We're going to build a crop-spraying drone, a multirotor that carries 40 litres. The buyer is a big farm-machinery maker that will sell it under its own name, about 30,000 a year, and it reopens the price with us every year. Its customers are spraying contractors who work from a pick-up. Folded, the drone has to stand on 1.1 by 1.1 m of truck bed. Open, it has to start from a 3.5 m square. Two people lift it, so keep it under 60 kg with the battery in and the tank empty. One person folds it without tools, and it mustn't take off with an arm unlocked.

With a full tank it should pull at least 1.8 times its weight, stay up 6 minutes without running the battery flat, and come down under control if one motor quits. Packs are 52.2 V, to suit the chargers they already own. We need 10 litres a minute in total, drop size changeable from the handset, and a reading of what's left in the tank. The pumps must stand 2 bar against a shut valve. It gets herbicide and fertiliser all day and a hosing every evening. The tank comes out for washing without tools, and one person swaps the battery between flights.

It's a mid-priced machine, so cost matters in every part, but not at the expense of arms or motors that fail. We mould, cast and machine, and assemble by hand. We can't lay up composites, so anything of that sort has to be bought as plain stock. Fitters are scarce, so as much as possible should be built and tested on benches before it reaches the line.

# The design

**1. What it has to lift**

I aim for 50 kg with the battery. With 40 kg of liquid that is 90 kg, or 883 N. The other case is full thrust, for seconds, which loads the arms, hinges and frame. The folded size decides almost everything else.

**2. Eight rotors on four arms**

- Four single rotors would be lighter and more efficient, but losing one motor loses the aircraft.
- Eight rotors of 1,372 mm in a flat ring need a circle of 1,372 / (2 sin 22.5°) = 1,793 mm radius. That is 5.0 m over the tips, against 3.5 m allowed, and eight hinges.
- Four coaxial pairs keep a working rotor at every corner. The pods stand 870 mm from the centreline in front, so the width is 2 × (870 + 686) = 3.11 m, plus a few centimetres for the rotors' lean.

The price is power. A pair working as one disc needs up to √2 times the induced power of two separate discs. I accept that.

**3. Direct-drive motors with a hole through them**

Each pair gives 480 N, so the four give 1,920 N. Hover needs 883 / 4 = 221 N a pair, 46% of full thrust. At 17 N m peak that is about 7.8 N m a motor, against 9 N m continuous. At 94.4 kg the leaning front ones need 8.4, so their heat must be worked out. A 100 × 33 mm stator needs no gearing.

The bell turns on two 6805 bearings round a fixed shaft with an 18 mm bore. A 10 mm hose and a 4.4 mm cable pass side by side through the lower rear motors, so the spray heads hang under the rotors without booms. The front ones carry antennas. Upper and lower motors differ only in the nut on the shaft's end.

**4. Arms that pass each other when folded**

The front hinges stand at 491 mm and the rear ones at 588 mm. Front arms fold back and 10° down, rear arms forward and 10° up. Each pod then lies at least 97 + 704 sin 10° = 219 mm above or below the other arm's hinge, centre to centre. Each pin is canted so that one swing does it.

The arm is a bought carbon tube, 50 × 2 mm. The model orders it cut and drilled, but the brief wants plain stock, so we must do both. At the root sleeve's mouth full thrust gives 480 N × 0.628 m = 301 N m, or 87 MPa on 3,480 mm³. The tube is bonded 70 mm deep at both ends and screwed.

**5. A latch that shows it is shut**

A screwed collar would be slow and easy to forget. I use a hardened cam lever on two steel links that goes 8° past centre, with a screw to set about 3 kN. A spring leaf drops behind a barb on the lever. A magnet in the lever's heel works a switch in the tube, so the flight computer sees the lever and not merely the spread arm.

If the joint bears at its middle, 3 kN on the latch puts 3.3 kN on the pin. Together they keep the 70 mm high face from tipping up to 6.3 kN × 35 mm = 220 N m, but the edge of its 4 mm rim parts at about 6.3 kN × 19 mm = 120 N m. Hover gives 155 N m and full thrust 338 N m, so the face opens while pin and links carry the rest. Before release it needs more preload or height, and a fatigue sum.

**6. A frame of straight extrusions and four castings**

A welded frame would need straightening at every hinge. Instead, two 30 × 56 mm box beams and two 60 mm channels meet in cast corners, which also hold the hinges and legs. The corners are A356, gravity-cast so that they can be aged to T6.

Screws in clearance holes could slip at full thrust, so dowels carry the moment. An estimated 225 N m over a pair 62 mm apart is 3.6 kN a dowel. Corner and beam are reamed together. The left and right corners are separate castings, which costs tooling.

**7. Liquid: weighed, pumped and thrown**

- **Tank:** blown HDPE, since rotational moulding is too slow at this volume. It stands by three pegs in load cells, which give the reading.
- **Pumps:** two, driven through magnetic couplings, so no shaft seal meets the chemicals.
- **Atomisers:** with pressure nozzles, drop size changes with flow. A toothed disc sets it by speed. At 6 L/min and 12,000 rpm, 0.1 kg/s × 1,257 rad/s × (0.036 m)² = 0.16 N m, against 0.17 rated. Friction and denser fertiliser come on top, so the rating must be worked out again.

**8. Battery, controllers and cables**

The pack has 14 cells, 52.2 V and 30 Ah. It slides down guides behind the tank onto a blade connector and snaps into two catches. Hover takes an estimated 27 A a motor, 216 A in all, and spraying about 14 A more.

The motor controllers sit beside the pods in finned housings, in the rotors' draught. That keeps the three-phase leads short. Looms and hoses run inside the arms through slit grommets, with slack in the tube for folding. The grommets open round cables that already have their plugs on.

**9. Making it**

- **Extruded, sawn and drilled:** side beams and cross beams.
- **Die-cast A380, machined at seats, decks and threads:** root sleeves, motor mounts, motor bases and bells. At 120,000 arms and 240,000 motors a year the dies pay.
- **Moulded:** blades in fibre-filled nylon, shells, pump parts and battery case. Edges where mould halves shut on each other lean 3°.
- **Bent or sawn tube:** skids, braces and spray stalks.
- **Stamped:** latch links, safety catches and blade clamp plates.
- **Bought:** carbon tubes, stators, magnets, bearings, cells, radars, cameras, valves and connectors.

**10. Assembly and service**

1. Clamp the braces to the skids, fit the corners, bolt in the beams, ream, and press in the dowels.
2. Build and balance each motor on its own bench.
3. Finish each arm on a bench with motors, controllers and loom.
4. Pin the arms to the frame, rivet the latches, and fit pod shells, propellers, antennas and spray heads.
5. Fit the nose and tail trays with their boards.
6. Lower in the tank complete with pumps, meter and valves.
7. Close the shells and slide in the battery.

For washing, take out the battery, pull one plug and two hoses, and lift the tank.

**11. Check against the brief**

- **40 litres:** sized for it; to be checked by filling.
- **Under 60 kg:** not shown yet, and my 50 kg aim is missed. The pieces add up to about 52 kg and the wiring to 2.5 kg, within a tenth of the limit. To be weighed.
- **1.1 × 1.1 m folded:** met by estimate, about 985 × 905 mm. Once the arms are folded, the rear lower blades are turned inward, and one blade of each front upper rotor is shut last.
- **3.5 m open:** met, about 3.15 m.
- **1.8 times its weight:** met on the design thrust. The rotors' lean costs under 2% of the lift, which leaves about 2.1 at 90 kg and 2.0 at the heavier 94.4 kg. Thrust to be tested.
- **6 minutes:** 230 A × 0.1 h = 23 Ah of 30, or about 25 Ah at 94.4 kg; to be tested.
- **One motor out:** not met with a full tank while the corners share the load evenly. The remaining rotor gives about 240 N, of which a front one, leaning 12.5°, lifts with 234 N. It must carry 221 N, or 232 N at 94.4 kg. This is the thinnest margin, and with a full tank it leaves almost nothing for control. It also takes about 16 N m from a motor rated for 9 continuously, so the descent must be short. The flight computer must therefore shift some load, but not much, as the rotors' lean then turns the aircraft: with 200 N on the lame corner and on the one diagonally across, the other two carry (926 − 2 × 200) / 2 = 263 N each, of about 470. That still takes about 14.5 N m from the hardest-worked motors, and control, yaw included, is to be tested.
- **52.2 V:** met, 14 cells of 3.73 V; whether plug and charging voltage suit their chargers must be asked of the buyer.
- **10 L/min:** meter and discs are sized for 12; to be tested.
- **2 bar, drop size and tank reading:** to be tested.
- **Hosing and chemicals:** to be tested. The motors are vented, with sealed bearings, but are not watertight; their windings must be resin-dipped, which isn't in the model yet.
- **Folding, tank and battery without tools:** met, by levers, push-in hoses and snap catches; the latch's hand force, and one person's swap of a pack with 10.3 kg of cells, are to be tested.
- **No take-off unlocked:** the switch is there; the interlock has still to be added to the model, and is to be tested.
- **Cost:** not costed.
- **Arms and motors that don't fail:** not shown; fatigue of tube bonds, hinges and blades, and the bearings' life, must be worked out before release.

Two more weak spots: full thrust draws about 620 A through a 400 A fuse and connector, which is allowed only for seconds and needs a timed limit that the model lacks, and the only switch that cuts the power at the aircraft is the battery's button, which nobody can reach safely among turning rotors, so the handset has to stop the motors. If its link fails on the ground, the flight computer must stop them by itself.

Still open, and not in the model that follows:

- **Load shift after a motor failure:** holds up release until it has been flown with a full tank.
- **Motor stop on a lost link:** holds up release until it has been shown on the ground.
- **Take-off interlock:** holds up release until it has been shown to refuse a start with any arm unlocked.
- **Timed limit on full thrust:** holds up release until it has been tested with the fuse and connector.
- **Resin-dipped windings:** hold up release until they have passed the hosing and chemical tests.
- **More preload or height at the arm joint:** holds up release until the fatigue sum is done.

design.py (build123d, millimetres) builds the pieces and their assembly, and ends with product, the parts list, where each made piece names the folder of its shop programs. Its other words: bodies: what moves as one, the first standing still; joins: how the copies of a body hold; joints: a tree, each at 0 in the pose drawn; stops: copies that meet at the end of a range; order: each copy with the way it comes from, and how far; show: about six seconds of the product at work; limbs: a latch, tab or flap that bends as part of its piece; carries: the load of its use; yearly: how many are made in a year; spec: the ratings, loads, sizes and flows of such a product; drives: what moves each axis; tools: tool points with their payload; balances: it walks, flies, swims or balances; harnesses: wires and cables with their ends, holds and runs, cut to length; tolerances: datums, sizes and fits that matter, by piece. Part 1 of 5:

FILE: design.py
"""Crop-spraying drone: eight rotors in coaxial pairs on four folding arms, a 40 litre tank and two rotary atomisers.

The nose points to -y and the aircraft's left is +x. FRONT and REAR are the signs of y.
"""
from collections import defaultdict, namedtuple
from functools import cache
from math import atan2, cos, degrees, radians, sin, sqrt, tan

from build123d import *


FRONT, REAR = -1, 1
LEFT, RIGHT = 1, -1
BOTH = (1, -1)
END_NAME, SIDE_NAME = {FRONT: "front", REAR: "rear"}, {LEFT: "left", RIGHT: "right"}
CORNERS = [(end, side) for end in (FRONT, REAR) for side in (LEFT, RIGHT)]
DRAFT, SHUT_OFF = 1, 3  # the second at the edges of openings, where a mould's halves shut on each other
SHELL_WALL, SHELL_DRAFT, SHELL_R = 2.2, 2, 7
PITCH = {2.5: 0.45, 3: 0.5, 4: 0.7, 5: 0.8, 6: 1, 8: 1.25, 10: 1}  # ISO 261 coarse threads, and M10 x 1 for a hose fitting
CLEAR = {2.5: 2.9, 3: 3.4, 4: 4.5, 5: 5.5, 6: 6.6, 8: 8.4}  # ISO 273 clearance holes
WASHER_M8 = (16, 8.4, 1.6)  # ISO 7089
BOSS_D, PILOT_D = 6.6, 2.3  # for 2.9 mm thread-forming screws

# Frame
FRAME_SLOPE, FRAME_MID = 10, (0, -64, 536.5)
BEAM_X, BEAM_W, BEAM_H, BEAM_WALL, BEAM_L = 200, 30, 56, 2, 504
OUTER_LAND, TOP_LAND = (39, 8), (12, 4.5)  # width and thickness of the strips that are tapped
BEAM_BOLT_Y, BEAM_BOLT_Z = (160, 220), 9  # from the middle of the beam
DOWEL_D, DOWEL_L, BEAM_DOWELS = 8, 14, ((174, 0), (236, 4))  # each corner's pair carries 225 N m at full thrust, 3.6 kN a dowel
BEAM_SPACER_D, BEAM_SPACER_WALL = 9, 1.2
WEB_Y = {FRONT: -320, REAR: 192}  # back of each cross beam
CROSS_Z = {FRONT: 487, REAR: 586}
CROSS_L, CROSS_H, CROSS_W, CROSS_WEB, CROSS_FLANGE = 320, 60, 28, 2.5, 5.5
CROSS_SCREW_Y, CROSS_LAND = 15, (10, 2.5)
CUP_SCREWS, CUP_SCREW_Y, CUP_DOWEL = (132, 142.5, 153), 21.5, (142.5, 10.5)
CROSS_END_H, CROSS_END_X, CROSS_PLAY = 59.4, 123, 0.1  # the cross beam's milled ends, and their play in the corners
CAST_STOCK, CAST_RELIEF, FORK_LAND, LAND_MILL = 0.8, 0.6, 15, 16  # on the corners' milled faces, and round them
TRAY_SCREW_X, COVER_SCREW_X = 108, 116
MID_Y, MID_PORTS, MID_BOSS, MID_WEB, MID_FLANGE = 114, 22, 10, 2.5, (14, 5)
CORNER_WALL, CORNER_H, CORNER_ROOM, CORNER_REACH, CORNER_TONGUE, CORNER_LIP = 4, 70, 72, 75, 103, 42
CHEEK_SIZE, CHEEK_Y = (120, 88), 20
HOLDER_AT, HOLDER_W, HOLDER_WALL, HOLDER_SCREWS = {FRONT: 165, REAR: 145}, 18, 3, (3, 17)
JAW_T, LINER_T, JAW_PAST = 4.4, 4.5, 23  # each jaw reaches so many degrees past the tube's middle; the pair holds it with about 90 N

# Landing gear
SKID_D, SKID_WALL, SKID_R, SKID_X, SKID_SPLAY = 28, 1.5, 58, 230, 5.5
SKID_HEEL = {FRONT: -392, REAR: 372}
LEG_RAKE = {FRONT: 6, REAR: 16}
LEG_L = {FRONT: 436, REAR: 552}
ARCH_FOOT, ARCH_TOP, ARCH_H = (-245, 218), (-140, 113), 121
SOCKET_D, SOCKET_L, SOCKET_PLAY, LEG_BOLT, LEG_GRIP = 36, 56, 0.2, 28, 40
RUN_OUT = 1.6  # a cored groove at the socket's end
BRACE_D, BRACE_Z, BRACE_GAP = 20, 212, 23
TEE_L, TEE_REACH, TEE_SCREW, TEE_WALL = 52, 48, 36, 4

# Arms: the hinge frame has x along the arm, z along the pin and +y on the side to which it folds
HINGE_AT = {FRONT: (256, -381, 491), REAR: (256, 252, 588)}
ARM_SWEEP = {FRONT: 28.5, REAR: 37.5}
ARM_RISE = {FRONT: 7, REAR: 0}
ARM_ROLL = {FRONT: 6, REAR: 6}
STOW_SLOPE = 10  # folded, the front arms point down and the rear arms up
ARM_L, TUBE_D, TUBE_WALL, TUBE_GRIP, GLUE_GAP = 704, 50, 2, 70, 0.15
NECK_W, NECK_H, NECK_R, NECK_WALL = 58, 70, 9, 4
ROOT_FLANGE, ROOT_D, CABLE_BORE, TUBE_SCREW = 6, 58, 44, 45
PIN_Y, PIN_D, PIN_GRIP, PIN_THREAD, KNUCKLE_R, KNUCKLE_H = 40, 10, 64, 13, 10, 44
BUSH_D, BUSH_L, BUSH_FLANGE = 12, 10, 1
FORK_GAP = KNUCKLE_H + 2 * BUSH_FLANGE + 0.2
LATCH_PIVOT, LINK_L, LINK_W, LINK_T, LATCH_PIN = (-10, -44), 57, 15, 2.5, 6
LATCH_W, LATCH_PLAY, CAM_R, CAM_THROW, CAM_PAST = 15, 0.3, 8, 1.5, 8
LATCH_BOSS, ANVIL_D, ANVIL_FLATS, ANVIL_H, ANVIL_L = 28, 13.5, 12, 4, 18  # the screw that sets the latch's 3 kN, 1.5 mm each way
LATCH_RIB_L, LATCH_RIB_T = 32, 10  # behind the front latch lugs
LEVER_L, LEVER_SWING, LINK_SWING = 78, 90, 30
HEEL_X, MAGNET_D, MAGNET_T, SENSOR_SIZE = 52.5, 5, 3, (18, 12, 5)  # the magnet in the lever's heel, and the switch under it in the tube
NUB_X, NUB_Y, NUB_W, NUB_TOP = 68, (2, 5.6), 6, 12  # the barb on the lever's handle
SAFETY_T, SAFETY_SCREWS, SAFETY_ROOT, SAFETY_LIFT = 0.8, (61, 70), 74, 3.5  # the leaf that drops behind the barb, and is lifted with 5 N
SHELF_Y, SHELF_TOP, SHELF_SIZE, ROOT_DRAFT = -29.8, 11.4, (8.6, 6), 0.6
GROMMET_T, GROMMET_SLIT, NECK_GROMMET_X, TUBE_GROMMET_X = 8, 1, -28, -165
WAYS = {"loom": (0, 15), "hose": (-15.5, 10), "lead": (12.5, 4.6), "coax": (18.5, 2)}  # height and bore in a grommet
SENSOR_WAY = (-17, 2.6)  # side and bore

# Motor mounts and pods: x along the arm from the rotor axis
POD_LEAN, DECK_Z, DECK_HALF, DECK_STOCK = 4, 33, 64, 0.8
MOUNT_L, MOUNT_W, MOUNT_H, MOUNT_WALL, MOUNT_CHORD = 190, 60, 62, 3, 5.2
MOTOR_SCREWS, PILOT_BORE, LEAD_HOLE, LEAD_HOLE_D = (118, 47), 24, (42, 0), 16  # a key reaches the screws past the bell
BULKHEAD_T, BULKHEAD_BORE, FLANK_SHEET, FLANK_GAP, PHASE_BUNDLE = 5, 34, 1.5, 1.2, 11.6  # what seals the controllers' room
ESC_X, ESC_L, ESC_DEPTH, ESC_WALL, ESC_FIN = -126, 128, 12, 2, 5
ESC_SCREWS = [(x, z) for x in (-34, 54) for z in (-22, 22)]
ESC_BOARD, ESC_STAND, BOARD_T = (120, 53), 6, 1.6
LENS_X, LENS_SIZE = -51, (14, 38)
POD_R, POD_MOUTH, POD_BAND, POD_WALL, POD_SCREW_Y = 79, 60.5, 20, 1.8, 66
POD_H = {1: 63, -1: 72}  # upper and lower shell
POD_THRUST = 480  # newtons of both rotors at full speed

# Motors: z from the deck
BASE_T, BASE_BOSS_D, BASE_BOSS_H, SEAT_TOP = 4, 35, 20, 50
STATOR_D, STATOR_BORE, STATOR_Z, STATOR_H, WINDING_H = 100, 54, 24, 33, 5
RING_D, RING_BORE, RING_Z, RING_H = 110, 101, 23, 35
SHAFT_D, SHAFT_BORE, SHAFT_TOP, SHAFT_FLANGE = 28, 18, 93, (31, 2.5)
SHAFT_THREAD, SHAFT_PITCH = 24, 1.5
BEARING_BORE, BEARING_D, BEARING_W, BEARING_Z = 25, 37, 7, (50, 71.8)  # 6805-2RS, clearance C3
BEARING_SHAFT, BEARING_SEAT = 24.98, 36.98  # g6 under the standing inner rings, N7 round the turning outer ones
NUT_Z = BEARING_Z[1] + BEARING_W
BELL_D, BELL_RIM, BELL_TOP, BELL_WALL, BELL_LAP, HUB_D, LIP_D = 114, 120, 79, 2.5, 6, 43, 34
BELL_VANES, BELL_BOSS_H, BELL_FLAT, TURN_STOCK = 20, 15, 59.4, 0.5
RETAINER_D, RETAINER_H, HANGER_H, HANGER_SEAT, HANGER_SCREW = 33, 22, 42, 20, 33
NUT_THREAD, RETAINER_BORE = 16, 20  # depths

# Rotors
PIVOT_R, EYE_D, EYE_T, SHANK_L = 45, 28, 12, 35
CLAMP_T, CLAMP_W, WASHER_T, SLEEVE_D, STOP_Y = 3, 48, 1, 16, 27
SPIGOT_D, SPIGOT_PILOT = 12, 2  # a sleeve's ends are pressed into the clamp plates, and one goes on into the bell
BLADE_SCREW_L, SCREW_COLLAR_D, SCREW_COLLAR_T = 35, 17.8, 1.5  # ISO 7380-2 M8
SLEEVE_L = EYE_T + 2 * WASHER_T - 0.15  # short, so that the bolt squeezes the friction washers
BLADE_Z = BELL_TOP + CLAMP_T + SLEEVE_L / 2
BLADE_ROWS = [  # from the pivot: station, leading edge, trailing edge, thickness, pitch angle, rise
    (33, 12, -12, 6, 0, 0), (71, 18, -24, 6.2, 8, 0), (109, 25, -43, 6.4, 15, 1), (147, 29, -56, 6.4, 17, 3), (185, 30, -59, 6.3, 16, 5),
    (223, 30, -57, 6, 14.5, 7.5), (261, 29, -54, 5.7, 13, 10), (299, 28, -51, 5.4, 12, 13), (337, 27, -48, 5.1, 11, 16),
    (375, 25.5, -45, 4.8, 10, 19), (413, 24, -42, 4.5, 9.5, 22), (451, 22.5, -39, 4.2, 9, 25.5), (489, 21, -36, 3.9, 8.5, 29),
    (527, 19, -33, 3.6, 8, 33), (565, 17, -30, 3.3, 7.5, 37), (603, 15, -27, 3, 7, 41), (641, 13, -23, 2.7, 6.5, 45)]
TRAILING_EDGE, CAMBER, BLADE_FOLD, BLADE_STOW = 1, 0.035, 90, 86
TUCK_TURN, TUCK_OPEN = 184, 30  # the rear lower rotors' turn inward, and how far a front blade stands open meanwhile
ROTOR_ANGLE = {  # upper and lower rotor, from the arm's direction
    (FRONT, LEFT): (33, 131), (FRONT, RIGHT): (80, 55), (REAR, LEFT): (-40, 36), (REAR, RIGHT): (30, 144)}

# Antennas and spray heads
STALK_D, STALK_WALL, STALK_DROP, STALK_BEND, STALK_R, STALK_RUN = 22, 2.5, 105, 45, 44, 84
ANTENNA_L, BOOT_D, BOOT_BORE, BOOT_L = 104, 33, 20.6, 48
HEAD_D, HEAD_H, HEAD_WALL, HEAD_SOCKET, HEAD_DOME = 50, 54, 2.5, (26, 48), 17
DISC_D, DISC_T, DISC_GAP, DISC_TEETH, DISC_SHAFT = 80, 1.8, 3, 24, 10
DISC_HUB, DISC_GROOVE = 16, 0.4

# Tank: in the frame's sloping coordinates, parted at y = 0; rows are z, half width, front, back, corner
TANK_WALL, TANK_R, LEDGE_Z = 3, 9, 42
TANK_LOWER = [(-278, 92, -72, 40, 22), (-245, 138, -122, 55, 30), (-135, 172, -230, 75, 34), (LEDGE_Z + 20, 173, -195, 106, 36)]
TANK_UPPER = [(LEDGE_Z, 210, -214, 130, 46), (140, 206, -186, 142, 46), (172, 186, -158, 118, 42), (188, 160, -80, 52, 30)]
TANK_DIP = [(166, 44, -260, 100, 12), (230, 90, -260, 100, 12)]
TANK_GRIP = [(128, 56, 62, 240, 18), (220, 76, 20, 240, 26)]
TANK_SCALLOP, SCALLOP_X = [(-178, 34, -300, -70, 22), (-62, 26, -300, -40, 22)], 188  # a hollow in each flank
TANK_SEAM = (3, 0.4)  # width and height of the pinch-off across the top
FILLER_AT, FILLER_LEAN, FILLER_D, FILLER_BORE, FILLER_R, FILLER_PITCH = (128, 3, 224), 8, 118, 100, 5, 4
CAP_D, CAP_H, CAP_WALL, CAP_RIBS, GASKET_T = 134, 24, 3, 12, 2
AIR_HOLES, AIR_HOLE_D, AIR_HOLE_R, UMBRELLA_R = 8, 2.5, 9.5, 12  # in the cap, and the vent valve's skirt that covers them
SUMP_D, SUMP_Z, SUMP_PITCH, SUMP_GRIP = 48, -298, 3, 10
FLOAT_Y = -50  # the level switch stands in the floor ahead of the sump, and reports the last litre
FILTER_D, FILTER_Z, FILTER_GRIP, STRAINER_D, STRAINER_TOP = 38, -28, 10, 26, 16  # the tee's bowl, from the pumps' axis
TANK_LIFT = [(0, 0, 48), (0, -11, 0), (0, 0, 125), (0, -9, 23), (0, 0, 20), (0, -84, 64), (0, 0, 180)]  # its way out, past the mid beam and over the nose
CELL_Y, CELL_SIZE = -120, (14, 80, 11.5)
SEAT_D, SEAT_BORE, SEAT_FLOOR, SEAT_H = 18.8, 14, 2.5, 5.5
PEG_D, PEG_L = 6, 10  # a seat's peg in its load cell
PANEL_Z, PANEL_SIZE = -205, (172, 76, 9)
STRIP_Y, STRIP_SIZE = 18, (164, 16, 13)
STRIP_SOCKETS = {"pump": (74, "M8 4"), "valve": (54, "M8 3"), "flow meter": (34, "M8 6"), "float": (34, "M5 3")}  # no plug fits another kind's socket
METER_Y, METER_SIZE, METER_INLET, VALVE_Y, VALVE_L, VALVE_THREAD = -52, (56, 48, 24), 13, -64, 48, 12
FITTING_D, FITTING_L, FITTING_GRIP, FITTING_THREAD = 16, 20, 17, (10, 8)  # push-in fittings for 10 mm tube, ISO 14743
PANEL_SCREWS = [(k * x, y) for x, y in ((14, -24), (60, 30)) for k in BOTH]

# Pumps: z along their axis from the middle of the tee
PUMP_Z, PUMP_TEE, PUMP_THREAD, PUMP_BORE = -326, 40, 28, 21
COLLAR_D, SUMP_COLLAR_D, COLLAR_L = 42, 59, 22
VOLUTE_Z, VOLUTE_TOP, VOLUTE_D, VOLUTE_FLANGE, PUMP_WALL = 58, 78, 55, 4, 2.5
OUTLET_X, OUTLET_L, HOSE_D, HOSE_BORE = 19, 34, 10, 7.5
PUMP_SCREW_R, CUP_D, CUP_H, SEAL_T, PUMP_END = 33, 27, 27, 2, 145
GASKETS = {  # outside, bore and thickness of the sheet, which is squeezed by a fifth
    "cap": (FILLER_D - 1, FILLER_BORE + 1, 2.5), "sump": (SUMP_D - 0.5, SUMP_D - 8, 2.5), "union": (PUMP_THREAD - 0.4, PUMP_BORE, 2.5),
    "filter": (FILTER_D - 0.5, STRAINER_D + 3, 2.5), "pump": (VOLUTE_D + 3, VOLUTE_D - 2 * PUMP_WALL, 2.5)}
IMPELLER_D, IMPELLER_VANES, SPINDLE_D, IMPELLER_HUB = 44, 6, 5, 13
CARBON_D, CARBON_L, THRUST_D, THRUST_T, BALANCE_R, BALANCE_D = 8, 28, 12, 1.5, 10, 2.5  # the impeller's bush and balance holes
COUPLING_D, COUPLING_L = 22, 13
PUMP_BAR = 2  # against a shut valve

# Nose and tail: each lump is half a plan, a side view and half a front view
NOSE_RIM, NOSE_FLOOR, NOSE_STEP = 432, 400, (-400, 446, 528)  # step: y, top of the tray, underside of the shell
NOSE_APRON = (100, 460)  # half width and top of the tray's back wall, where it laps the cross beam
NOSE_LUMPS = (
    (((176, -468), (195, -436), (195, -281)), ((-480, 420), (-480, 494), (-440, 522), (-270, 574), (-270, 420)), ((205, 420), (205, 528), (150, 585))),
    (((62, -497), (116, -440), (116, -288)), ((-510, 420), (-510, 508), (-442, 576), (-385, 596), (-270, 586), (-270, 420)), ((125, 420), (125, 508), (52, 610))),
    (((38, -535), (80, -478), (80, -410)), ((-545, 420), (-545, 484), (-500, 548), (-400, 556), (-400, 420)), ((90, 420), (90, 488), (42, 565))))
NOSE_TRAY_LUMPS = (
    (((176, -468), (195, -436), (195, -392)), ((-480, 465), (-480, 436), (-444, 400), (-380, 400), (-380, 465)), ((205, 465), (205, 436), (160, 391))),
    (((150, -430), (150, -316)), ((-440, 475), (-440, 400), (-305, 400), (-305, 475)), ((160, 475), (160, 424), (128, 392))),
    (((38, -535), (80, -478), (80, -410)), ((-545, 465), (-545, 436), (-509, 400), (-400, 400), (-400, 465)), ((90, 465), (90, 436), (45, 391))))
RADAR_Y, RADAR_Z, RADAR_D, RADAR_H, TURRET_D, RADAR_SCREW_R = -460, 584, 72, 98, 80, 24
VENT_X, VENT_Y, VENT_SIZE, VENT_STEP, VENTS, VENT_FRAME = 82, -394, (18, 6.5), 9, 7, 3
MEMBRANE_SIZE, COMPASS_SIZE, COMPASS_Z = (37, 66, 0.4), (24, 18, 7), 474
BROW_LUMP = (((23, -473), (27, -461), (27, -320)), ((-480, 420), (-480, 502), (-444, 529), (-310, 556), (-310, 420)), ((35, 420), (35, 590)))  # over each lamp
NOSE_DIMPLE = (((34, -356), (42, -304)), 2.5)  # half plan and depth of the sunk panel behind the radar
NOSE_DRAINS, TAIL_DRAINS, DRAIN_D = ((122, -338), (40, -462)), ((112, 240),), 3
LAMP_X, LAMP_Y, LAMP_SIZE, LAMP_SCREW = 156, -456, (28, 30, 62), 9
LAMP_FOOT, LAMP_PLAY = LAMP_SIZE[0] + 2 * LAMP_SIZE[2] * tan(radians(SHUT_OFF)), 0.4  # its flanks lean with the window's edges
CAMERA_AT, CAMERA_D, YOKE_W, YOKE_WALL, YOKE_SCREW = (0, -484, 372), 38, 64, 3, 11
CAMERA_LEAD, TANK_LEAD = 22, (-70, -333)
TAIL_RIM, TAIL_FLOOR, TAIL_TOP, TAIL_STEP = 550, 524, 658, (274, 626)
TAIL_LUMPS = (
    (((197, 191), (197, 304), (174, 327)), ((180, 538), (180, 658), (296, 658), (335, 628), (335, 538)), ((205, 538), (205, 642), (180, 667))),)
TAIL_TRAY_LUMPS = (
    (((197, 245), (197, 304), (174, 327)), ((235, 562), (235, 524), (308, 524), (337, 553), (337, 562)), ((207, 562), (207, 553), (170, 516))),
    (((124, 194), (124, 300)), ((185, 562), (185, 524), (310, 524), (310, 562)), ((135, 562), (135, 516))))
TAIL_SCREWS = [(x * 165, 298) for x in BOTH]
TAIL_BAY = (142, 257)  # width and end of the opening for the battery's connector
TAIL_CHANNEL = (76, 6)  # half width and depth of the sunk middle of the cover
RTK_AT, PANEL_THREAD = (156, 230), 12
REAR_RADAR_Y, REAR_RADAR_SIZE, REAR_RADAR_SCREW = 236, (96, 70, 44), 36

# Boards: middle, size
DISTRIBUTION_SIZE, CONTROL_SIZE = (260, 52), (120, 42)
BOARDS = {"Cable board": ((0, -372, 410), DISTRIBUTION_SIZE), "Flight board": ((63, -421, 410), CONTROL_SIZE),
          "Spray board": ((-63, -421, 410), CONTROL_SIZE), "Power board": ((0, 280, 534), DISTRIBUTION_SIZE)}
BOARD_INSET, BOARD_HOLE, BOARD_PROP = 5, 3.2, (58, -6)
MODULE_SIZE, MODULE_SCREW = (70, 40, 18), 41
PACK_VOLTS, MOTOR_AMPS, BUS = 52.2, 27, "+52V"  # amps of one motor, hovering with a full tank
CAN_PINS, VIDEO_PINS, LOCK_PINS = ("CANH", "CANL", "GND"), ("VIDEO+", "VIDEO-"), ("+12V", "GND", "LOCK")
MOTOR_CAN, THROTTLES = ("MOTORH", "MOTORL", "GND"), {at: (f"PWM{2 * k + 1}", f"PWM{2 * k + 2}") for k, at in enumerate(CORNERS)}
COMMAND_PINS = (*MOTOR_CAN, *[net for pair in THROTTLES.values() for net in pair])
LINK_PINS = (*CAN_PINS[:2], *MOTOR_CAN, *THROTTLES[REAR, LEFT], *THROTTLES[REAR, RIGHT])
SENSOR_PINS, AUX_PINS, CELL_PINS = ("+12V", "GND", "CANH", "CANL"), ("VAUX", "GND", "CANH", "CANL"), ("+3V3", "GND", "CELL+", "CELL-")
TANK_PINS = (*AUX_PINS, "+12V", "VALVE1", "VALVE2", "LEVEL")
TERMINAL_AT, TERMINAL_SIZE = {BUS: (32, 15), "GND": (-32, 15)}, (16, 16, 13.5)
TERMINAL_PINS, TERMINAL_PITCH, TERMINAL_HOLE = 6, 2.54, 1.5  # pins each way
LUG_W, LUG_T, LUG_L, LUG_BARREL = 16, 2.5, 27, 9.5  # 25 mm2 tubular lug for M8
SOCKET_AT = {"upper": (70, -12), "lower": (88, -12), "aux": (50, -14), "sensor": (32, -21), "can": (104, -12)}  # each side has a set
SUPPLY_PADS, PHASE_PADS_X, PAD_PITCH, WIRE_HOLE = (36, 20.5), 48, 12, 3.75

# Battery
BATTERY_AT, CASE_SIZE, CASE_WALL, CASE_DRAFT = (0, 124, 373), (290, 126, 266), 2.5, 1
LID_W, LID_H, LID_NOSE = 330, 40, (134, 126)
LID_SCREWS = [(k * x, y) for x, y in ((152, -44), (152, 44), (55, 113)) for k in BOTH]
FOAM_T, FOAM_GAP = 1.5, 1  # the pack's gaskets, free and squeezed
RAIL_T, RAIL_OUT, RAIL_Y = 3, 8, 22  # the ribs that straddle each guide
SINK_SIZE, SINK_FIN, SINK_FINS_Y = (150, 112, 2.5), 9, (24, 32, 40, 48)
PEDESTAL_X, PEDESTAL_SIZE, PACK_PAD_T = 34, (42, 92), 2  # under the heat sink, over the transistors
HANDLE_FOOT, HANDLE_H, HANDLE_T, BUTTON_AT = 88, 42, 15, (118, 30)
STACK_SIZE, CELL_COUNT = (272, 108, 215), 14
CELL_TAPS = ("GND", *[f"CELL{k}" for k in range(1, CELL_COUNT + 1)])
FUSE_PITCH, FUSE_BLADE, FUSE_POST = 50.8, (68.6, 16.2, 1.8), 10  # MEGA bolt-down fuse, between the seventh cell and the eighth
BMS_SIZE, BMS_DROP, BMS_STUD_X, BMS_STUD_Y = (150, 106), 2, (-4, 66), 14
PLUG_Y, PLUG_SIZE, PLUG_BLADES, PLUG_SCREW = 222, (96, 56, 19.5), 10, 55
SNOUT_SIZE, BLADE_H, PLUG_PIN_X, PLUG_PIN_D, PLUG_PIN_H = (88, 26), 16, 38.5, 6, 24  # the guide pins enter before the blades
GUIDE_W, GUIDE_H, GUIDE_FOOT, GUIDE_WALL, GUIDE_SCREWS = 42, 222, 30, 2.5, (186, 209)
CATCH_Z, CATCH_W, CATCH_L = 156, 16, 36
TIE_Z, TIE_EAR, TIE_SLOT = 77, (15, 14), (4, 7)  # on a guide's flanks, for the hose's cable tie
TERMINALS = {  # each power terminal's place on its board, and the way its lug points
    "Cable board": list(zip(TERMINAL_AT.values(), (0, 35))), "Power board": [(at, -90) for at in TERMINAL_AT.values()],
    "Battery board": [((x, k * BMS_STUD_Y), turn) for x, turns in zip(BMS_STUD_X, ((180, 180), (-150, -140))) for k, turn in zip(BOTH, turns)]}

CUT = Mode.SUBTRACT
X, Y, Z = Vector(1, 0, 0), Vector(0, 1, 0), Vector(0, 0, 1)
FRAME = Pos(FRAME_MID) * Rot(FRAME_SLOPE, 0, 0)
FLIP = Rot(180, 0, 0)
LEAN = Rot(0, -POD_LEAN, 0)
TUBE_L = ARM_L - MOUNT_L + TUBE_GRIP - ROOT_FLANGE


# ---------------------------------------------------------------- places

def spot(place, x=0, y=0, z=0):
    return (place * Pos(x, y, z)).position


def way(place, x=0, y=0, z=0):
    return spot(place, x, y, z) - place.position


def facing(at, z, x=None):
    """A place at a point, with its z along a direction."""
    return Plane(Vector(at), x_dir=x, z_dir=z).location


def arm_name(end, side):
    return f"{END_NAME[end]} {SIDE_NAME[side]}"


def stowed_way(end):
    return Vector(0, -end * cos(radians(STOW_SLOPE)), end * sin(radians(STOW_SLOPE)))


def hinge_place(end, side):
    sweep, rise = radians(ARM_SWEEP[end]), radians(ARM_RISE[end])
    along = Vector(side * cos(sweep) * cos(rise), end * sin(sweep) * cos(rise), sin(rise))
    x, y, z = HINGE_AT[end]
    return facing((side * x, y, z), along.cross(stowed_way(end)), along)


def fold_angle(end):
    return way(hinge_place(end, LEFT), x=1).get_angle(stowed_way(end))


def mount_place(end, side):
    hinge = hinge_place(end, side)
    along = way(hinge, x=1)
    return facing(spot(hinge, ARM_L), Z - along * along.Z, along) * Rot(-end * side * ARM_ROLL[end], 0, 0)


def corner_place(end, side):
    return Pos(side * BEAM_X, WEB_Y[end], CROSS_Z[end])


def cross_place(end):
    return Pos(0, WEB_Y[end], CROSS_Z[end]) * Rot(0, 0, 90 - 90 * end)


def skid_place(side):
    return Pos(side * SKID_X, 0, SKID_D / 2) * Rot(0, -side * SKID_SPLAY, 0)


def leg_top(end):
    """The upper end of a leg on its skid, z pointing out of the tube."""
    return Pos(0, SKID_HEEL[end], 0) * Rot(end * LEG_RAKE[end], 0, 0) * Pos(0, 0, LEG_L[end])


def tee_place(end, side):
    """Where a brace meets a leg: z up the leg, x toward the other skid."""
    top = skid_place(side) * leg_top(end)
    up = way(top, z=1)
    return facing(top.position - up * ((top.position.Z - BRACE_Z) / up.Z), up, (X - up * up.X) * -side)


def holder_place(end, side):
    """An arm holder's foot on the side beam (x outward, z along the folded arm), and from there the arm's middle, x along its way out."""
    stowed = hinge_place(end, side) * Pos(0, PIN_Y) * Rot(0, 0, fold_angle(end)) * Pos(HOLDER_AT[end], -PIN_Y)
    along, beam, start = stowed_way(end), way(FRAME, y=1), spot(FRAME, side * (BEAM_X + BEAM_W / 2))
    foot = facing(start + beam * ((stowed.position - start).dot(along) / beam.dot(along)), along * (end * side), X * side)
    arm = foot.inverse() * stowed
    return foot, facing(arm.position, Z, way(arm, y=-1))


def grid(width, depth):
    return [(i * width / 2, j * depth / 2) for i in BOTH for j in BOTH]


def ring_of(radius, count, start=0):
    return [(radius * cos(radians(start + 360 * k / count)), radius * sin(radians(start + 360 * k / count))) for k in range(count)]


def terminal_pins():
    row = [TERMINAL_PITCH * (k - (TERMINAL_PINS - 1) / 2) for k in range(TERMINAL_PINS)]
    return [(x, y) for x in row for y in row]


def board_holes(size):
    return grid(size[0] - 2 * BOARD_INSET, size[1] - 2 * BOARD_INSET)


# ---------------------------------------------------------------- sketches and features

def outline(points, r=0):
    anticlockwise = sum(a[0] * b[1] - b[0] * a[1] for a, b in zip(points, [*points[1:], points[0]])) > 0
    with BuildSketch() as sketch:
        Polygon(*(points if anticlockwise else points[::-1]), align=None)
        if r:
            fillet(sketch.vertices(), r)
    return sketch.sketch


def rounded(corners):
    """An outline whose corners are x, y and radius."""
    with BuildSketch() as sketch:
        add(outline([corner[:2] for corner in corners]))
        for x, y, r in corners:
            fillet(sketch.vertices().sort_by_distance((x, y, 0))[0], r)
    return sketch.sketch


def window(size, r, x=0, y=0):
    return [(x + i * size[0] / 2, y + j * size[1] / 2, r) for i, j in ((-1, -1), (1, -1), (1, 1), (-1, 1))]


def oblong(width, depth, r=0):
    return outline([(-width / 2, -depth / 2), (width / 2, -depth / 2), (width / 2, depth / 2), (-width / 2, depth / 2)], r)


def slot(length, width):
    with BuildSketch() as sketch:
        SlotCenterToCenter(length, width)
    return sketch.sketch


def hexagon(across_flats):
    return outline(ring_of(across_flats / sqrt(3), 6))


def mirrored(half):
    return [*half, *[(-x, y) for x, y in reversed(half)]]


def shrunk(shape, by):
    with BuildSketch() as sketch:
        add(shape)
        if by:
            offset(amount=-by, kind=Kind.INTERSECTION)
    return sketch.sketch


def pattern(feature, at, mode):
    """Adds or cuts a feature at a place, or at each of a list of places."""
    add([place * feature for place in (at if isinstance(at, list) else [at])], mode=mode)


def around(count, place, start=0):
    return [Rot(0, 0, start + 360 * k / count) * place for k in range(count)]


def pad(sketch, height, at=Pos(), draft=0, mode=Mode.ADD, both=False):
    """Extrudes a sketch along the z of a place, narrowing by the draft; both: to either side of it."""
    with BuildPart() as feature:
        extrude(sketch, height, taper=draft)
        if both:
            mirror(about=Plane.XY)
    pattern(feature.part, at, mode)


def turned(profile, at=Pos(), mode=Mode.ADD):
    """Revolves (radius, z) points about the z of a place."""
    with BuildPart() as feature:
        revolve(Plane.XZ * outline(profile), Axis.Z)
    pattern(feature.part, at, mode)


def post(d, z0, z1, at=Pos(), draft=0, mode=Mode.ADD):
    """A round boss or pocket, d across at z0 and narrowing by the draft toward z1."""
    turned([(0, z0), (d / 2, z0), (d / 2 - abs(z1 - z0) * tan(radians(draft)), z1), (0, z1)], at, mode)


def sleeve(d, bore, z0, z1, at=Pos(), mode=Mode.ADD):
    turned([(bore / 2, z0), (d / 2, z0), (d / 2, z1), (bore / 2, z1)], at, mode)


def slab(xs, ys, zs, at=Pos(), mode=Mode.ADD):
    low, high = zip(*map(sorted, (xs, ys, zs)))
    add(at * Pos(low) * Solid.make_box(*(Vector(high) - Vector(low))), mode=mode)


Drilling = namedtuple("Drilling", "at along d depth tap ream sink seat")  # tap: the thread's length; sink: the lead-in's width


def hole(place, d, depth, tap=0, ream=False, sink=0, seat=False):
    """A hole that goes down the z of a place; a seat is drilled to a depth stop."""
    return Drilling(place.position, way(place, z=-1), d, depth, tap, ream, sink, seat)


def drill(holes):
    alike = defaultdict(list)
    for h in holes:
        alike[h.d, h.depth, h.tap, h.sink].append(facing(h.at, h.along))
    for (d, depth, tap, sink), places in alike.items():
        r = (d - PITCH[d]) / 2 if tap else d / 2
        mouth = [(d / 2 + sink, 0), (d / 2, sink)] if sink else [(d / 2, 0)]
        turned([(0, 0), *mouth, *([(d / 2, tap), (r, tap)] if tap else []), (r, depth), (0, depth + 0.6 * r)], places, CUT)


# ---------------------------------------------------------------- frame and landing gear

def beam_bolt_places(end, side):
    return [FRAME * facing((side * (BEAM_X + BEAM_W / 2 + CORNER_WALL), end * y, k * BEAM_BOLT_Z), X * side) for y in BEAM_BOLT_Y for k in BOTH]


def beam_dowel_places(end, side):
    return [FRAME * facing((side * (BEAM_X + BEAM_W / 2 + CORNER_WALL), end * y, z), X * side) for y, z in BEAM_DOWELS]


def mid_screw_places(side):
    return [FRAME * facing((side * (BEAM_X + BEAM_W / 2), MID_Y, k * MID_PORTS / 2), X * side) for k in BOTH]


def guide_screw_places(side):
    return [facing((side * (BEAM_X + BEAM_W / 2 + CORNER_WALL), BATTERY_AT[1], BATTERY_AT[2] + z), X * side) for z in GUIDE_SCREWS]


def tongue_screw_places(end, side):
    return beam_bolt_places(end, side) + (guide_screw_places(side) if end == REAR else [])


def holder_screw_places(end):
    return [facing((HOLDER_WALL, -end * y, 0), X) for y in HOLDER_SCREWS]


def side_cell_place(side):
    return FRAME * Pos(side * (BEAM_X - 5), CELL_Y, BEAM_H / 2)


REAR_CELL = FRAME * Pos(0, MID_Y, BEAM_H / 2) * Rot(0, 0, -90)
CELL_SCREWS = [Pos(0, -y, 6) for y in (52, 66)]


def beam_spacer_places(side):
    """On the beam's inner face, where a screw passes right through."""
    outside = [p * Pos(0, 0, -CORNER_WALL) for p in guide_screw_places(side)] + mid_screw_places(side)
    return [p * Pos(0, 0, -BEAM_W) * FLIP for p in outside]


def make_beam_spacer():
    """Keeps a screw from crushing the box section."""
    with BuildPart() as part:
        sleeve(BEAM_SPACER_D, BEAM_SPACER_D - 2 * BEAM_SPACER_WALL, OUTER_LAND[1] - BEAM_W, 0)
    return part.part


def side_beam_holes(side):
    local, through, under_tongue = (FRAME * Pos(side * BEAM_X, 0, 0)).inverse(), OUTER_LAND[1] + 2, Pos(0, 0, -CORNER_WALL)
    return [*[hole(local * p, BEAM_SPACER_D + 0.2, BEAM_WALL + 2) for p in beam_spacer_places(side)],
            *[hole(local * p * under_tongue, 6, through + 2, through) for end in BOTH for p in beam_bolt_places(end, side)],
            *[hole(local * p * under_tongue, DOWEL_D, through + 2, ream=True) for end in BOTH for p in beam_dowel_places(end, side)],
            *[hole(local * p * under_tongue, CLEAR[5], through) for p in guide_screw_places(side)],
            *[hole(local * p, CLEAR[5], through) for p in mid_screw_places(side)],
            *[hole(local * holder_place(end, side)[0] * p * Pos(0, 0, -HOLDER_WALL), 4, through + 2, through) for end in BOTH for p in holder_screw_places(end)],
            *[hole(local * side_cell_place(side) * p * Pos(0, 0, -6), 4, 8, 6) for p in CELL_SCREWS]]


def side_section(side):
    """The sketch's x points up, its y to the aircraft's left."""
    with BuildSketch() as sketch:
        RectangleRounded(BEAM_H, BEAM_W, 3)
        RectangleRounded(BEAM_H - 2 * BEAM_WALL, BEAM_W - 2 * BEAM_WALL, 1, mode=CUT)
        with Locations((0, side * (BEAM_W - OUTER_LAND[1]) / 2)):
            Rectangle(*OUTER_LAND)
        with Locations((BEAM_H / 2, -side * 5)):
            Rectangle(*TOP_LAND[::-1], align=(Align.MAX, Align.CENTER))
    return sketch.sketch


def side_beam(side):
    with BuildPart() as part:
        pad(side_section(side), BEAM_L / 2, facing((0, 0, 0), Y, Z), both=True)
        drill(side_beam_holes(side))
    return part.part


def make_left_beam():
    return side_beam(LEFT)


def make_right_beam():
    return side_beam(RIGHT)


def cross_section():
    """A channel, with a land behind its web for the modules' screws."""
    top, under, land, back = CROSS_H / 2, CROSS_H / 2 - CROSS_FLANGE, CROSS_LAND[0] / 2, -CROSS_LAND[1]
    half = [(CROSS_WEB, under), (CROSS_W, under), (CROSS_W, top), (0, top), (0, land + 2), (back, land)]
    return outline([*half, *[(y, -z) for y, z in reversed(half)]], 1)


def cross_beam_holes():
    """One pattern serves both ends of the aircraft."""
    flange = lambda x, y, up: facing((x, y, up * CROSS_H / 2), Z * up)
    return [*[hole(flange(k * x, CUP_SCREW_Y, up), 5, 10, 8) for k in BOTH for up in BOTH for x in CUP_SCREWS],
            *[hole(flange(k * CUP_DOWEL[0], CUP_DOWEL[1], up), DOWEL_D, 10, ream=True) for k in BOTH for up in BOTH],
            *[hole(flange(k * x, CROSS_SCREW_Y, up), 4, 10, 8) for k in BOTH for x, up in ((TRAY_SCREW_X, -1), (COVER_SCREW_X, 1), (PLUG_SCREW, 1))],
            *[hole(facing((k * MODULE_SCREW, -CROSS_LAND[1], 0), -Y), 4, 9, 7) for k in BOTH]]


def make_cross_beam():
    with BuildPart() as part:
        extrude(Plane.YZ * cross_section(), CROSS_L / 2, both=True)
        cuts = [facing((x, 0, z), Y, X) for x, z in grid(CROSS_L, CROSS_END_H + LAND_MILL)]
        pad(slot(CROSS_L - 2 * CROSS_END_X, LAND_MILL), CROSS_W, cuts, mode=CUT)
        drill(cross_beam_holes())
    return part.part


def mid_section():
    with BuildSketch() as sketch:
        with Locations((0, BEAM_H / 2)):
            Rectangle(*MID_FLANGE, align=(Align.CENTER, Align.MAX))
        with Locations((MID_BOSS / 2 - 1, BEAM_H / 2)):
            Rectangle(MID_WEB, (BEAM_H + MID_PORTS) / 2, align=(Align.CENTER, Align.MAX))
        with GridLocations(0, MID_PORTS, 1, 2):
            Circle(MID_BOSS / 2)
            Circle((5 - PITCH[5]) / 2, mode=CUT)
    return sketch.sketch


def mid_beam_holes():
    local = (FRAME * Pos(0, MID_Y, 0)).inverse()
    return [*[hole(facing((side * (BEAM_X - BEAM_W / 2), 0, k * MID_PORTS / 2), X * side), 5, 22, 18) for side in BOTH for k in BOTH],
            *[hole(local * REAR_CELL * p * Pos(0, 0, -6), 4, 9, 7) for p in CELL_SCREWS]]


def make_mid_beam():
    with BuildPart() as part:
        extrude(Plane.YZ * mid_section(), BEAM_X - BEAM_W / 2, both=True)
        drill(mid_beam_holes())
    return part.part


def corner_frames(end):
    """The joint face, the leg's top and the side beam's end, seen from a left corner bracket."""
    local = corner_place(end, LEFT).inverse()
    return local * hinge_place(end, LEFT), local * skid_place(LEFT) * leg_top(end), local * FRAME * Pos(BEAM_X, end * BEAM_L / 2, 0)


def corner_fork(end, stock):
    """The neck that the arm shuts against, with its hinge lugs and latch lug."""
    back, gap = 85, FORK_GAP / 2 + CAST_RELIEF
    with BuildPart() as fork:
        pad(oblong(NECK_W, NECK_H, NECK_R), back + stock, facing((-back, 0, 0), X, Y))
        for k in BOTH:
            post(2 * KNUCKLE_R, k * gap, k * PIN_GRIP / 2, Pos(0, PIN_Y))
            post(FORK_LAND, k * gap, k * (FORK_GAP / 2 - stock), Pos(0, PIN_Y))
            pad(outline([(0, NECK_W / 2 - 3), (0, PIN_Y + KNUCKLE_R), (-back, PIN_Y + KNUCKLE_R), (-back, NECK_W / 2 - 3)]), 2.5, Pos(0, 0, k * (gap + 2.5)), both=True)
        pad(outline([(-3, -NECK_W / 2), (-30, -NECK_W / 2), (LATCH_PIVOT[0] - 6, LATCH_PIVOT[1]), (-3, LATCH_PIVOT[1])]), 4, both=True)
        pad(outline(mirrored([(10, NECK_W / 2 + 6.5), (NECK_H / 2 - 6, NECK_W / 2 - 1)])), 6, facing((-7, 0, 0), X, Z))  # spreads the latch's pull
    with BuildPart() as part:
        add(corner_frames(end)[0] * fork.part)
        split(bisect_by=Plane.YZ.offset(BEAM_W / 2 + 1))
        swung = corner_frames(end)[0] * Pos(LATCH_PIVOT) * Rot(0, 0, -LINK_SWING)
        post(LINK_W, (CAST_RELIEF - LATCH_W) / 2, (LATCH_W - CAST_RELIEF) / 2, swung)
        pad(outline([(-2, -5), (5, -1), (9, -9), (6, -11.5)]), 3, swung, both=True)
        post(5, -LATCH_W / 2 - LINK_T, LATCH_W / 2 + LINK_T, swung * Pos(8, -LINK_W / 2 - 2.5))  # stops the links
    return part.part


def latch_rib():
    """The front neck is too short for the latch lug's heel, so a rib carries its pull on into the cup's end wall."""
    pin, wall = spot(corner_frames(FRONT)[0], *LATCH_PIVOT), FRONT * (CORNER_ROOM + CORNER_WALL)
    with BuildPart() as part:
        pad(oblong(NECK_W, LATCH_RIB_T), LATCH_RIB_L, facing((pin.X, wall, pin.Z - 1), -X, Y), 2)
        pad(outline([(pin.X, wall), (pin.X, pin.Y), (pin.X - LATCH_RIB_L, wall)]), CORNER_H, mode=Mode.INTERSECT, both=True)
    return part.part


def neck_bore(end):
    with BuildPart() as part:
        pad(oblong(NECK_W - 2 * NECK_WALL, NECK_H - 2 * NECK_WALL, NECK_R - NECK_WALL), 90, corner_frames(end)[0] * facing((CAST_STOCK, 0, 0), -X, Y))
        split(bisect_by=Plane.YZ.offset(BEAM_W / 2))
    return part.part


@cache
def corner_casting(end, stock=CAST_STOCK):
    """stock lies on the joint face, in the fork and on the lands for the cross beam."""
    hinge, _, beam = corner_frames(end)
    depth, length = BEAM_W / 2 + CORNER_REACH, CORNER_ROOM + CORNER_WALL + 1
    with BuildPart() as part:
        # cup round the cross beam's end, cut back to a gusset
        pad(oblong(length, CORNER_H, 4), depth, facing((BEAM_W / 2, end * length / 2, 0), -X, Y), DRAFT)
        pad(oblong(CORNER_ROOM + 20, CROSS_H + 0.1, 3), depth, facing((-CORNER_REACH, end * (CORNER_ROOM - 20) / 2, 0), X, Y), mode=CUT)
        pad(outline([(-CORNER_REACH - 1, end * CROSS_W), (-18, end * (length + 1)), (-CORNER_REACH - 1, end * (length + 1))]), CORNER_H, mode=CUT, both=True)
        for up in BOTH:
            slab((-CORNER_REACH, CROSS_L / 2 - BEAM_X), (end * 4, end * CROSS_W), (up * ((CROSS_END_H + CROSS_PLAY) / 2 - stock), up * (CROSS_H / 2 + 1)))
        # cheek behind the fork, and a tongue with two lips along the side beam
        pad(oblong(*CHEEK_SIZE, 14), CORNER_WALL, facing((BEAM_W / 2, end * CHEEK_Y, hinge.position.Z), X, Y), 3)
        edge = [(0, BEAM_H / 2 + 5), (-end * (CORNER_LIP + 10), BEAM_H / 2 + 5), (-end * CORNER_TONGUE, BEAM_BOLT_Z + 12)]
        pad(outline([*edge, *[(y, -z) for y, z in reversed(edge)]], 4), CORNER_WALL, beam * facing((BEAM_W / 2, 2 * end, 0), X, Y), 3)
        for up in BOTH:
            pad(oblong(CORNER_LIP, 4, 1), 10, beam * facing((BEAM_W / 2, -end * (CORNER_LIP / 2 + 4), up * (BEAM_H / 2 + 2.5)), -X, Y), 2)
        add(corner_fork(end, stock))
        if end == FRONT:
            add(latch_rib())
        add(neck_bore(end), mode=CUT)
        add(leg_socket(end))
    return part.part


def leg_socket(end):
    leg = corner_frames(end)[1]
    with BuildPart() as part:
        post(SOCKET_D, -SOCKET_L, 25, leg)
        for k in BOTH:
            post(15, 12, LEG_GRIP / 2, leg * facing((0, 0, -LEG_BOLT), X * k), 10)
        split(bisect_by=Plane.XY.offset(-CROSS_H / 2 - 2.5), keep=Keep.BOTTOM)
        post(SKID_D - 1, -SOCKET_L, 0, leg, mode=CUT)
        post(SKID_D + 2 * SOCKET_PLAY, -RUN_OUT, 0, leg, mode=CUT)  # the drill ends here, short of the shoulder that the leg stands on
        post(SKID_D - 2, 0, 25, leg, mode=CUT)
    return part.part


def cup_places(end, side, x, y):
    """On the roof of a corner's cup and under its floor."""
    half = CORNER_H / 2 - (BEAM_X + BEAM_W / 2 - x - 3) * tan(radians(DRAFT))
    return [facing((side * x, WEB_Y[end] + end * y, CROSS_Z[end] + up * half), Z * up) for up in BOTH]


def cross_screw_places(end, side):
    return [p for x in CUP_SCREWS for p in cup_places(end, side, x, CUP_SCREW_Y)]


def leg_bolt_place(end, side):
    return skid_place(side) * leg_top(end) * facing((side * LEG_GRIP / 2, 0, -LEG_BOLT), X * side)


def neck_place(end, side):
    """The middle of the joint face, x along the arm and z pointing up."""
    return hinge_place(end, side) * Rot(90 + 90 * end * side, 0, 0)


def corner_holes(end, side=LEFT):
    local = corner_place(end, side).inverse()
    hinge = local * hinge_place(end, side)
    return [hole(hinge * Pos(0, PIN_Y, PIN_GRIP / 2), PIN_D, PIN_GRIP + 2, ream=True),
            hole(hinge * Pos(*LATCH_PIVOT, LATCH_W / 2 + 1), LATCH_PIN + 0.1, LATCH_W + 3),
            hole(local * skid_place(side) * leg_top(end) * Pos(0, 0, -SOCKET_L) * FLIP, SKID_D + SOCKET_PLAY, SOCKET_L - RUN_OUT / 2, sink=0.8, seat=True),
            *[hole(local * p * Pos(0, 0, -CORNER_WALL) * FLIP, DOWEL_D, CORNER_WALL + 1, ream=True) for p in beam_dowel_places(end, side)],
            *[hole(local * p * Pos(0, 0, 1), DOWEL_D, CORNER_WALL + 4, ream=True) for p in cup_places(end, side, *CUP_DOWEL)],
            hole(local * leg_bolt_place(end, side), CLEAR[6], LEG_GRIP + 2),
            *[hole(local * p * Pos(0, 0, -CORNER_WALL) * FLIP, CLEAR[6], CORNER_WALL + 0.5) for p in tongue_screw_places(end, side)],
            *[hole(local * p, CLEAR[5], CORNER_WALL + 4) for p in cross_screw_places(end, side)]]


@cache
def corner(end, side):
    with BuildPart() as part:
        if side == RIGHT:
            add(corner(end, LEFT))
            mirror(about=Plane.YZ, mode=Mode.REPLACE)
        else:
            add(corner_casting(end, 0))
            drill(corner_holes(end))
    return part.part


def make_front_left_corner():
    return corner(FRONT, LEFT)


def make_front_right_corner():
    return corner(FRONT, RIGHT)


def make_rear_left_corner():
    return corner(REAR, LEFT)


def make_rear_right_corner():
    return corner(REAR, RIGHT)


def skid_points():
    return [leg_top(FRONT).position, Vector(0, SKID_HEEL[FRONT], 0), Vector(0, ARCH_FOOT[0], 0), Vector(0, ARCH_TOP[0], ARCH_H),
            Vector(0, ARCH_TOP[1], ARCH_H), Vector(0, ARCH_FOOT[1], 0), Vector(0, SKID_HEEL[REAR], 0), leg_top(REAR).position]


def bent_tube(points, radius, d, wall):
    with BuildPart() as part:
        with BuildLine() as path:
            FilletPolyline(*points, radius=radius)
        with BuildSketch(Plane(points[0], z_dir=points[1] - points[0])):
            Circle(d / 2)
            Circle(d / 2 - wall, mode=CUT)
        sweep(path=path.wire())
    return part.part


def skid_holes():
    local = skid_place(LEFT).inverse()
    return [*[hole(leg_top(end) * facing((SKID_D / 2, 0, -LEG_BOLT), X), CLEAR[6], SKID_D + 2) for end in BOTH],
            *[hole(Pos((local * tee_place(end, LEFT)).position) * Rot(end * LEG_RAKE[end], 0, 0) * facing((0, SKID_D / 2, 0), Y), 5, SKID_D + 2) for end in BOTH]]


def make_skid():
    with BuildPart() as part:
        add(bent_tube(skid_points(), SKID_R, SKID_D, SKID_WALL))
        drill(skid_holes())
    return part.part


TEE_BRANCH = Rot(0, 90 - SKID_SPLAY + 0.1, 0)  # z along the brace
BRACE_HALF = tee_place(FRONT, LEFT).position.X - BRACE_GAP


def brace_place(end):
    left, right = (tee_place(end, side) for side in BOTH)
    return facing((left.position + right.position) / 2, way(left, z=1) + way(right, z=1), X)


def brace_holes():
    return [hole(facing((k * (BRACE_HALF + BRACE_GAP - TEE_SCREW), BRACE_D / 2, 0), Y), CLEAR[4], BRACE_D + 2) for k in BOTH]


def make_brace():
    with BuildPart() as part:
        sleeve(BRACE_D, BRACE_D - 2 * SKID_WALL, -BRACE_HALF, BRACE_HALF, Rot(0, 90, 0))
        drill(brace_holes())
    return part.part


def tee_screw_places():
    return [facing((0, SKID_D / 2 + TEE_WALL, 0), Y), TEE_BRANCH * facing((0, BRACE_D / 2 + TEE_WALL, TEE_SCREW), Y)]

def tee_body(wall):
    with BuildPart() as part:
        for r, length, at in ((SKID_D / 2, TEE_L / 2, [Pos(), FLIP]), (BRACE_D / 2, TEE_REACH, TEE_BRANCH)):
            turned([(0, 0), (r + wall, 0), (r + wall, length - wall / 3), (r, length), (0, length)], at)
    return part.part


def tee_half(side):
    """Half of the clamp that is bolted round a leg and a brace."""
    with BuildPart() as part:
        add(tee_body(TEE_WALL))
        post(9, 0, -3, tee_screw_places(), -10)
        add(tee_body(0.06), mode=CUT)
        post(CLEAR[4], 1, -SKID_D - 10, tee_screw_places(), mode=CUT)
        split(bisect_by=Plane((0, 0, 0), z_dir=Y * side))
    return part.part


def make_tee_shell():
    return tee_half(1)


def make_tee_back():
    return tee_half(-1)


def holder_holes(end):
    return [hole(p * Pos(0, 0, -HOLDER_WALL) * FLIP, CLEAR[4], HOLDER_WALL + 1) for p in holder_screw_places(end)]


def jaw_mouth(at=Pos()):
    """Opens a ring toward the x of a place, with a lead-in for the tube."""
    x, y = ring_of(TUBE_D / 2, 1, 90 - JAW_PAST)[0]
    pad(outline([(x - 1, y - 2), (x + 8, y + 16), (45, 0), (x + 8, -y - 16), (x - 1, 2 - y)]), HOLDER_W, at, -0.6, CUT)


def holder_moulding(end):
    """A ribbed bracket with two jaws, into whose rubber liner the folded arm snaps."""
    jaw, bore = holder_place(end, LEFT)[1], TUBE_D + 2 * LINER_T
    x, y = jaw.position.X - bore / 2, jaw.position.Y
    strut = [(1, end * 3), (x - 1, y - end * 10), (x - 1, y + end * 10), (1, end * 24)]
    pocket = [(HOLDER_WALL, end * 7), (x - 4.5, y - end * 9.5), (x - 4.5, y + end * 5.5), (HOLDER_WALL, end * 22.5)]
    with BuildPart() as part:
        pad(oblong(HOLDER_WALL, 48), HOLDER_W / 2, Pos(HOLDER_WALL / 2, 0), 0.6)
        pad(outline(strut), HOLDER_W / 2, draft=0.6)
        post(bore + 2 * JAW_T, 0, HOLDER_W / 2, jaw, 0.6)
        pad(outline(pocket, 1), HOLDER_W, Pos(0, 0, 1.3), mode=CUT)
        post(bore, 0, HOLDER_W, jaw, -0.6, CUT)
        jaw_mouth(jaw)
        mirror(about=Plane.XY)
    return part.part


def make_holder_liner():
    with BuildPart() as part:
        post(TUBE_D + 2 * LINER_T - 0.04, 0, HOLDER_W / 2, draft=0.6)
        post(TUBE_D + 0.04, 0, HOLDER_W, draft=-0.6, mode=CUT)
        jaw_mouth()
        mirror(about=Plane.XY)
    return part.part


def arm_holder(end):
    with BuildPart() as part:
        add(holder_moulding(end))
        drill(holder_holes(end))
    return part.part


def make_front_holder():
    return arm_holder(FRONT)


def make_rear_holder():
    return arm_holder(REAR)


# ---------------------------------------------------------------- arms and latches

ALONG_ARM = facing((0, 0, 0), X, Y)
CAM_PIN = (LATCH_PIVOT[0] + LINK_L, LATCH_PIVOT[1])
CAM_CENTRE = (-CAM_THROW * cos(radians(CAM_PAST)), -CAM_THROW * sin(radians(CAM_PAST)))
ANVIL = facing((CAM_PIN[0] + CAM_CENTRE[0] - CAM_R - ANVIL_H, CAM_PIN[1], 0), X, Z)
ANVIL_SEAT = facing((LATCH_BOSS, CAM_PIN[1], 0), X, Y)
ROOT_SCREWS = [facing((ROOT_FLANGE + TUBE_SCREW, 0, k * MOUNT_H / 2), Z * k) for k in BOTH]
MOUNT_SCREWS = [facing((TUBE_GRIP - MOUNT_L - TUBE_SCREW, 0, k * MOUNT_H / 2), Z * k) for k in BOTH]
HEEL = facing((HEEL_X, -CAM_PIN[1] - TUBE_D / 2, 0), Y)  # on the lever
SENSOR = Pos(CAM_PIN[0] + HEEL_X, 0, 0)


def shelf_place(up):
    """The face of the root sleeve's rib that carries the safety catch; either rib may be the upper one."""
    return Pos(0, SHELF_Y, up * SHELF_TOP) * Rot(0, up * ROOT_DRAFT, 0)


def safety_screw_places(up):
    return [shelf_place(up) * facing((x, 0, 0), Z * up) for x in SAFETY_SCREWS]


@cache
def root_casting():
    length = ROOT_FLANGE + TUBE_GRIP
    with BuildPart() as ribs:
        for z in (-16, 0, 16):
            pad(oblong(36, 4.4), 46, ALONG_ARM * Pos(32, z, 1), DRAFT)
        pad(outline([(1, 14), (1, PIN_Y + 8), (46, 22), (46, 14)]), NECK_H / 2, mode=Mode.INTERSECT, both=True)
    with BuildPart() as part:
        pad(oblong(NECK_W, NECK_H, NECK_R), ROOT_FLANGE, ALONG_ARM, DRAFT)
        post(ROOT_D - 0.6, 1, length, ALONG_ARM, ROOT_DRAFT)
        for k in BOTH:
            pad(oblong(13, 5.6, 1.8), length - 12, ALONG_ARM * Pos(0, k * (MOUNT_H / 2 - 2.3), 1), ROOT_DRAFT)
            pad(oblong(*SHELF_SIZE, 1.8), length - 1, ALONG_ARM * Pos(SHELF_Y, k * (SHELF_TOP - SHELF_SIZE[1] / 2)), ROOT_DRAFT)
        # knuckle, and the boss for the latch screw
        post(2 * KNUCKLE_R, -KNUCKLE_H / 2, KNUCKLE_H / 2, Pos(0, PIN_Y))
        pad(oblong(16, KNUCKLE_H - 1, 1), ROOT_FLANGE - 1, ALONG_ARM * Pos(PIN_Y - 9, 0), 2)
        add(ribs.part)
        post(LATCH_W - 0.2, -LATCH_BOSS, 0, ANVIL_SEAT, 0.6)
        pad(oblong(16, 6.2), LATCH_BOSS - 1, ALONG_ARM * Pos(CAM_PIN[1] + 12, 0), DRAFT)
        post(6.4, 0, -LATCH_BOSS, ANVIL_SEAT, DRAFT, CUT)
        for k in BOTH:
            post(BUSH_D - 0.8, k * KNUCKLE_H / 2, 0, Pos(0, PIN_Y), DRAFT, CUT)
        post(TUBE_D, length, ROOT_FLANGE, ALONG_ARM, 0.6, CUT)
        post(CABLE_BORE, ROOT_FLANGE, 0, ALONG_ARM, -10, CUT)
    return part.part


def root_holes():
    return [hole(Pos(0, PIN_Y, KNUCKLE_H / 2), BUSH_D, KNUCKLE_H + 2, ream=True),
            hole(ANVIL_SEAT, 8, ANVIL_L + 3, ANVIL_L),
            *[hole(p, 5, 11, 9) for p in ROOT_SCREWS],
            *[hole(p, 3, 8.5, 7) for up in BOTH for p in safety_screw_places(up)]]


def tube_seat(at):
    """The bonded seat of an arm tube with its lead-in, down the z of a place at its mouth."""
    r = TUBE_D / 2 + GLUE_GAP
    turned([(0, 0), (r + 0.4, 0), (r, -0.4), (r, -TUBE_GRIP), (0, -TUBE_GRIP)], at, CUT)


def make_root_sleeve():
    with BuildPart() as part:
        add(root_casting())
        tube_seat(ALONG_ARM * Pos(0, 0, ROOT_FLANGE + TUBE_GRIP))
        drill(root_holes())
    return part.part


def arm_tube(end, side):
    """The holes at its two ends set the roll of the motors."""
    mount = (hinge_place(end, side) * Pos(ROOT_FLANGE, 0, 0)).inverse() * mount_place(end, side)
    with BuildPart() as part:
        sleeve(TUBE_D, TUBE_D - 2 * TUBE_WALL, 0, TUBE_L, ALONG_ARM)
        for at in (Pos(TUBE_SCREW, 0, MOUNT_H / 2), mount * MOUNT_SCREWS[0]):
            post(5.2, 0, -MOUNT_H, at, mode=CUT)
    return part.part


def grommet(shape, side_ways=()):
    """Slit from below through its bores, so that it opens round cables that have their plugs on."""
    with BuildPart() as part:
        pad(shape, GROMMET_T / 2, both=True)
        for y, d in WAYS.values():
            post(d, -GROMMET_T, GROMMET_T, Pos(0, y), mode=CUT)
        slab((-GROMMET_SLIT / 2, GROMMET_SLIT / 2), (-NECK_H, WAYS["coax"][0]), (-GROMMET_T, GROMMET_T), mode=CUT)
        for x, d in side_ways:
            post(d, -GROMMET_T, GROMMET_T, Pos(x, 0), mode=CUT)
            slab((x, 2 * x), (-GROMMET_SLIT / 2, GROMMET_SLIT / 2), (-GROMMET_T, GROMMET_T), mode=CUT)
    return part.part


def make_neck_grommet():
    wall = NECK_WALL - 0.15
    return grommet(oblong(NECK_W - 2 * wall, NECK_H - 2 * wall, NECK_R - wall))


def make_tube_grommet():
    with BuildSketch() as disc:
        Circle(TUBE_D / 2 - TUBE_WALL + 0.15)
    return grommet(disc.sketch, [(k * SENSOR_WAY[0], SENSOR_WAY[1]) for k in BOTH])
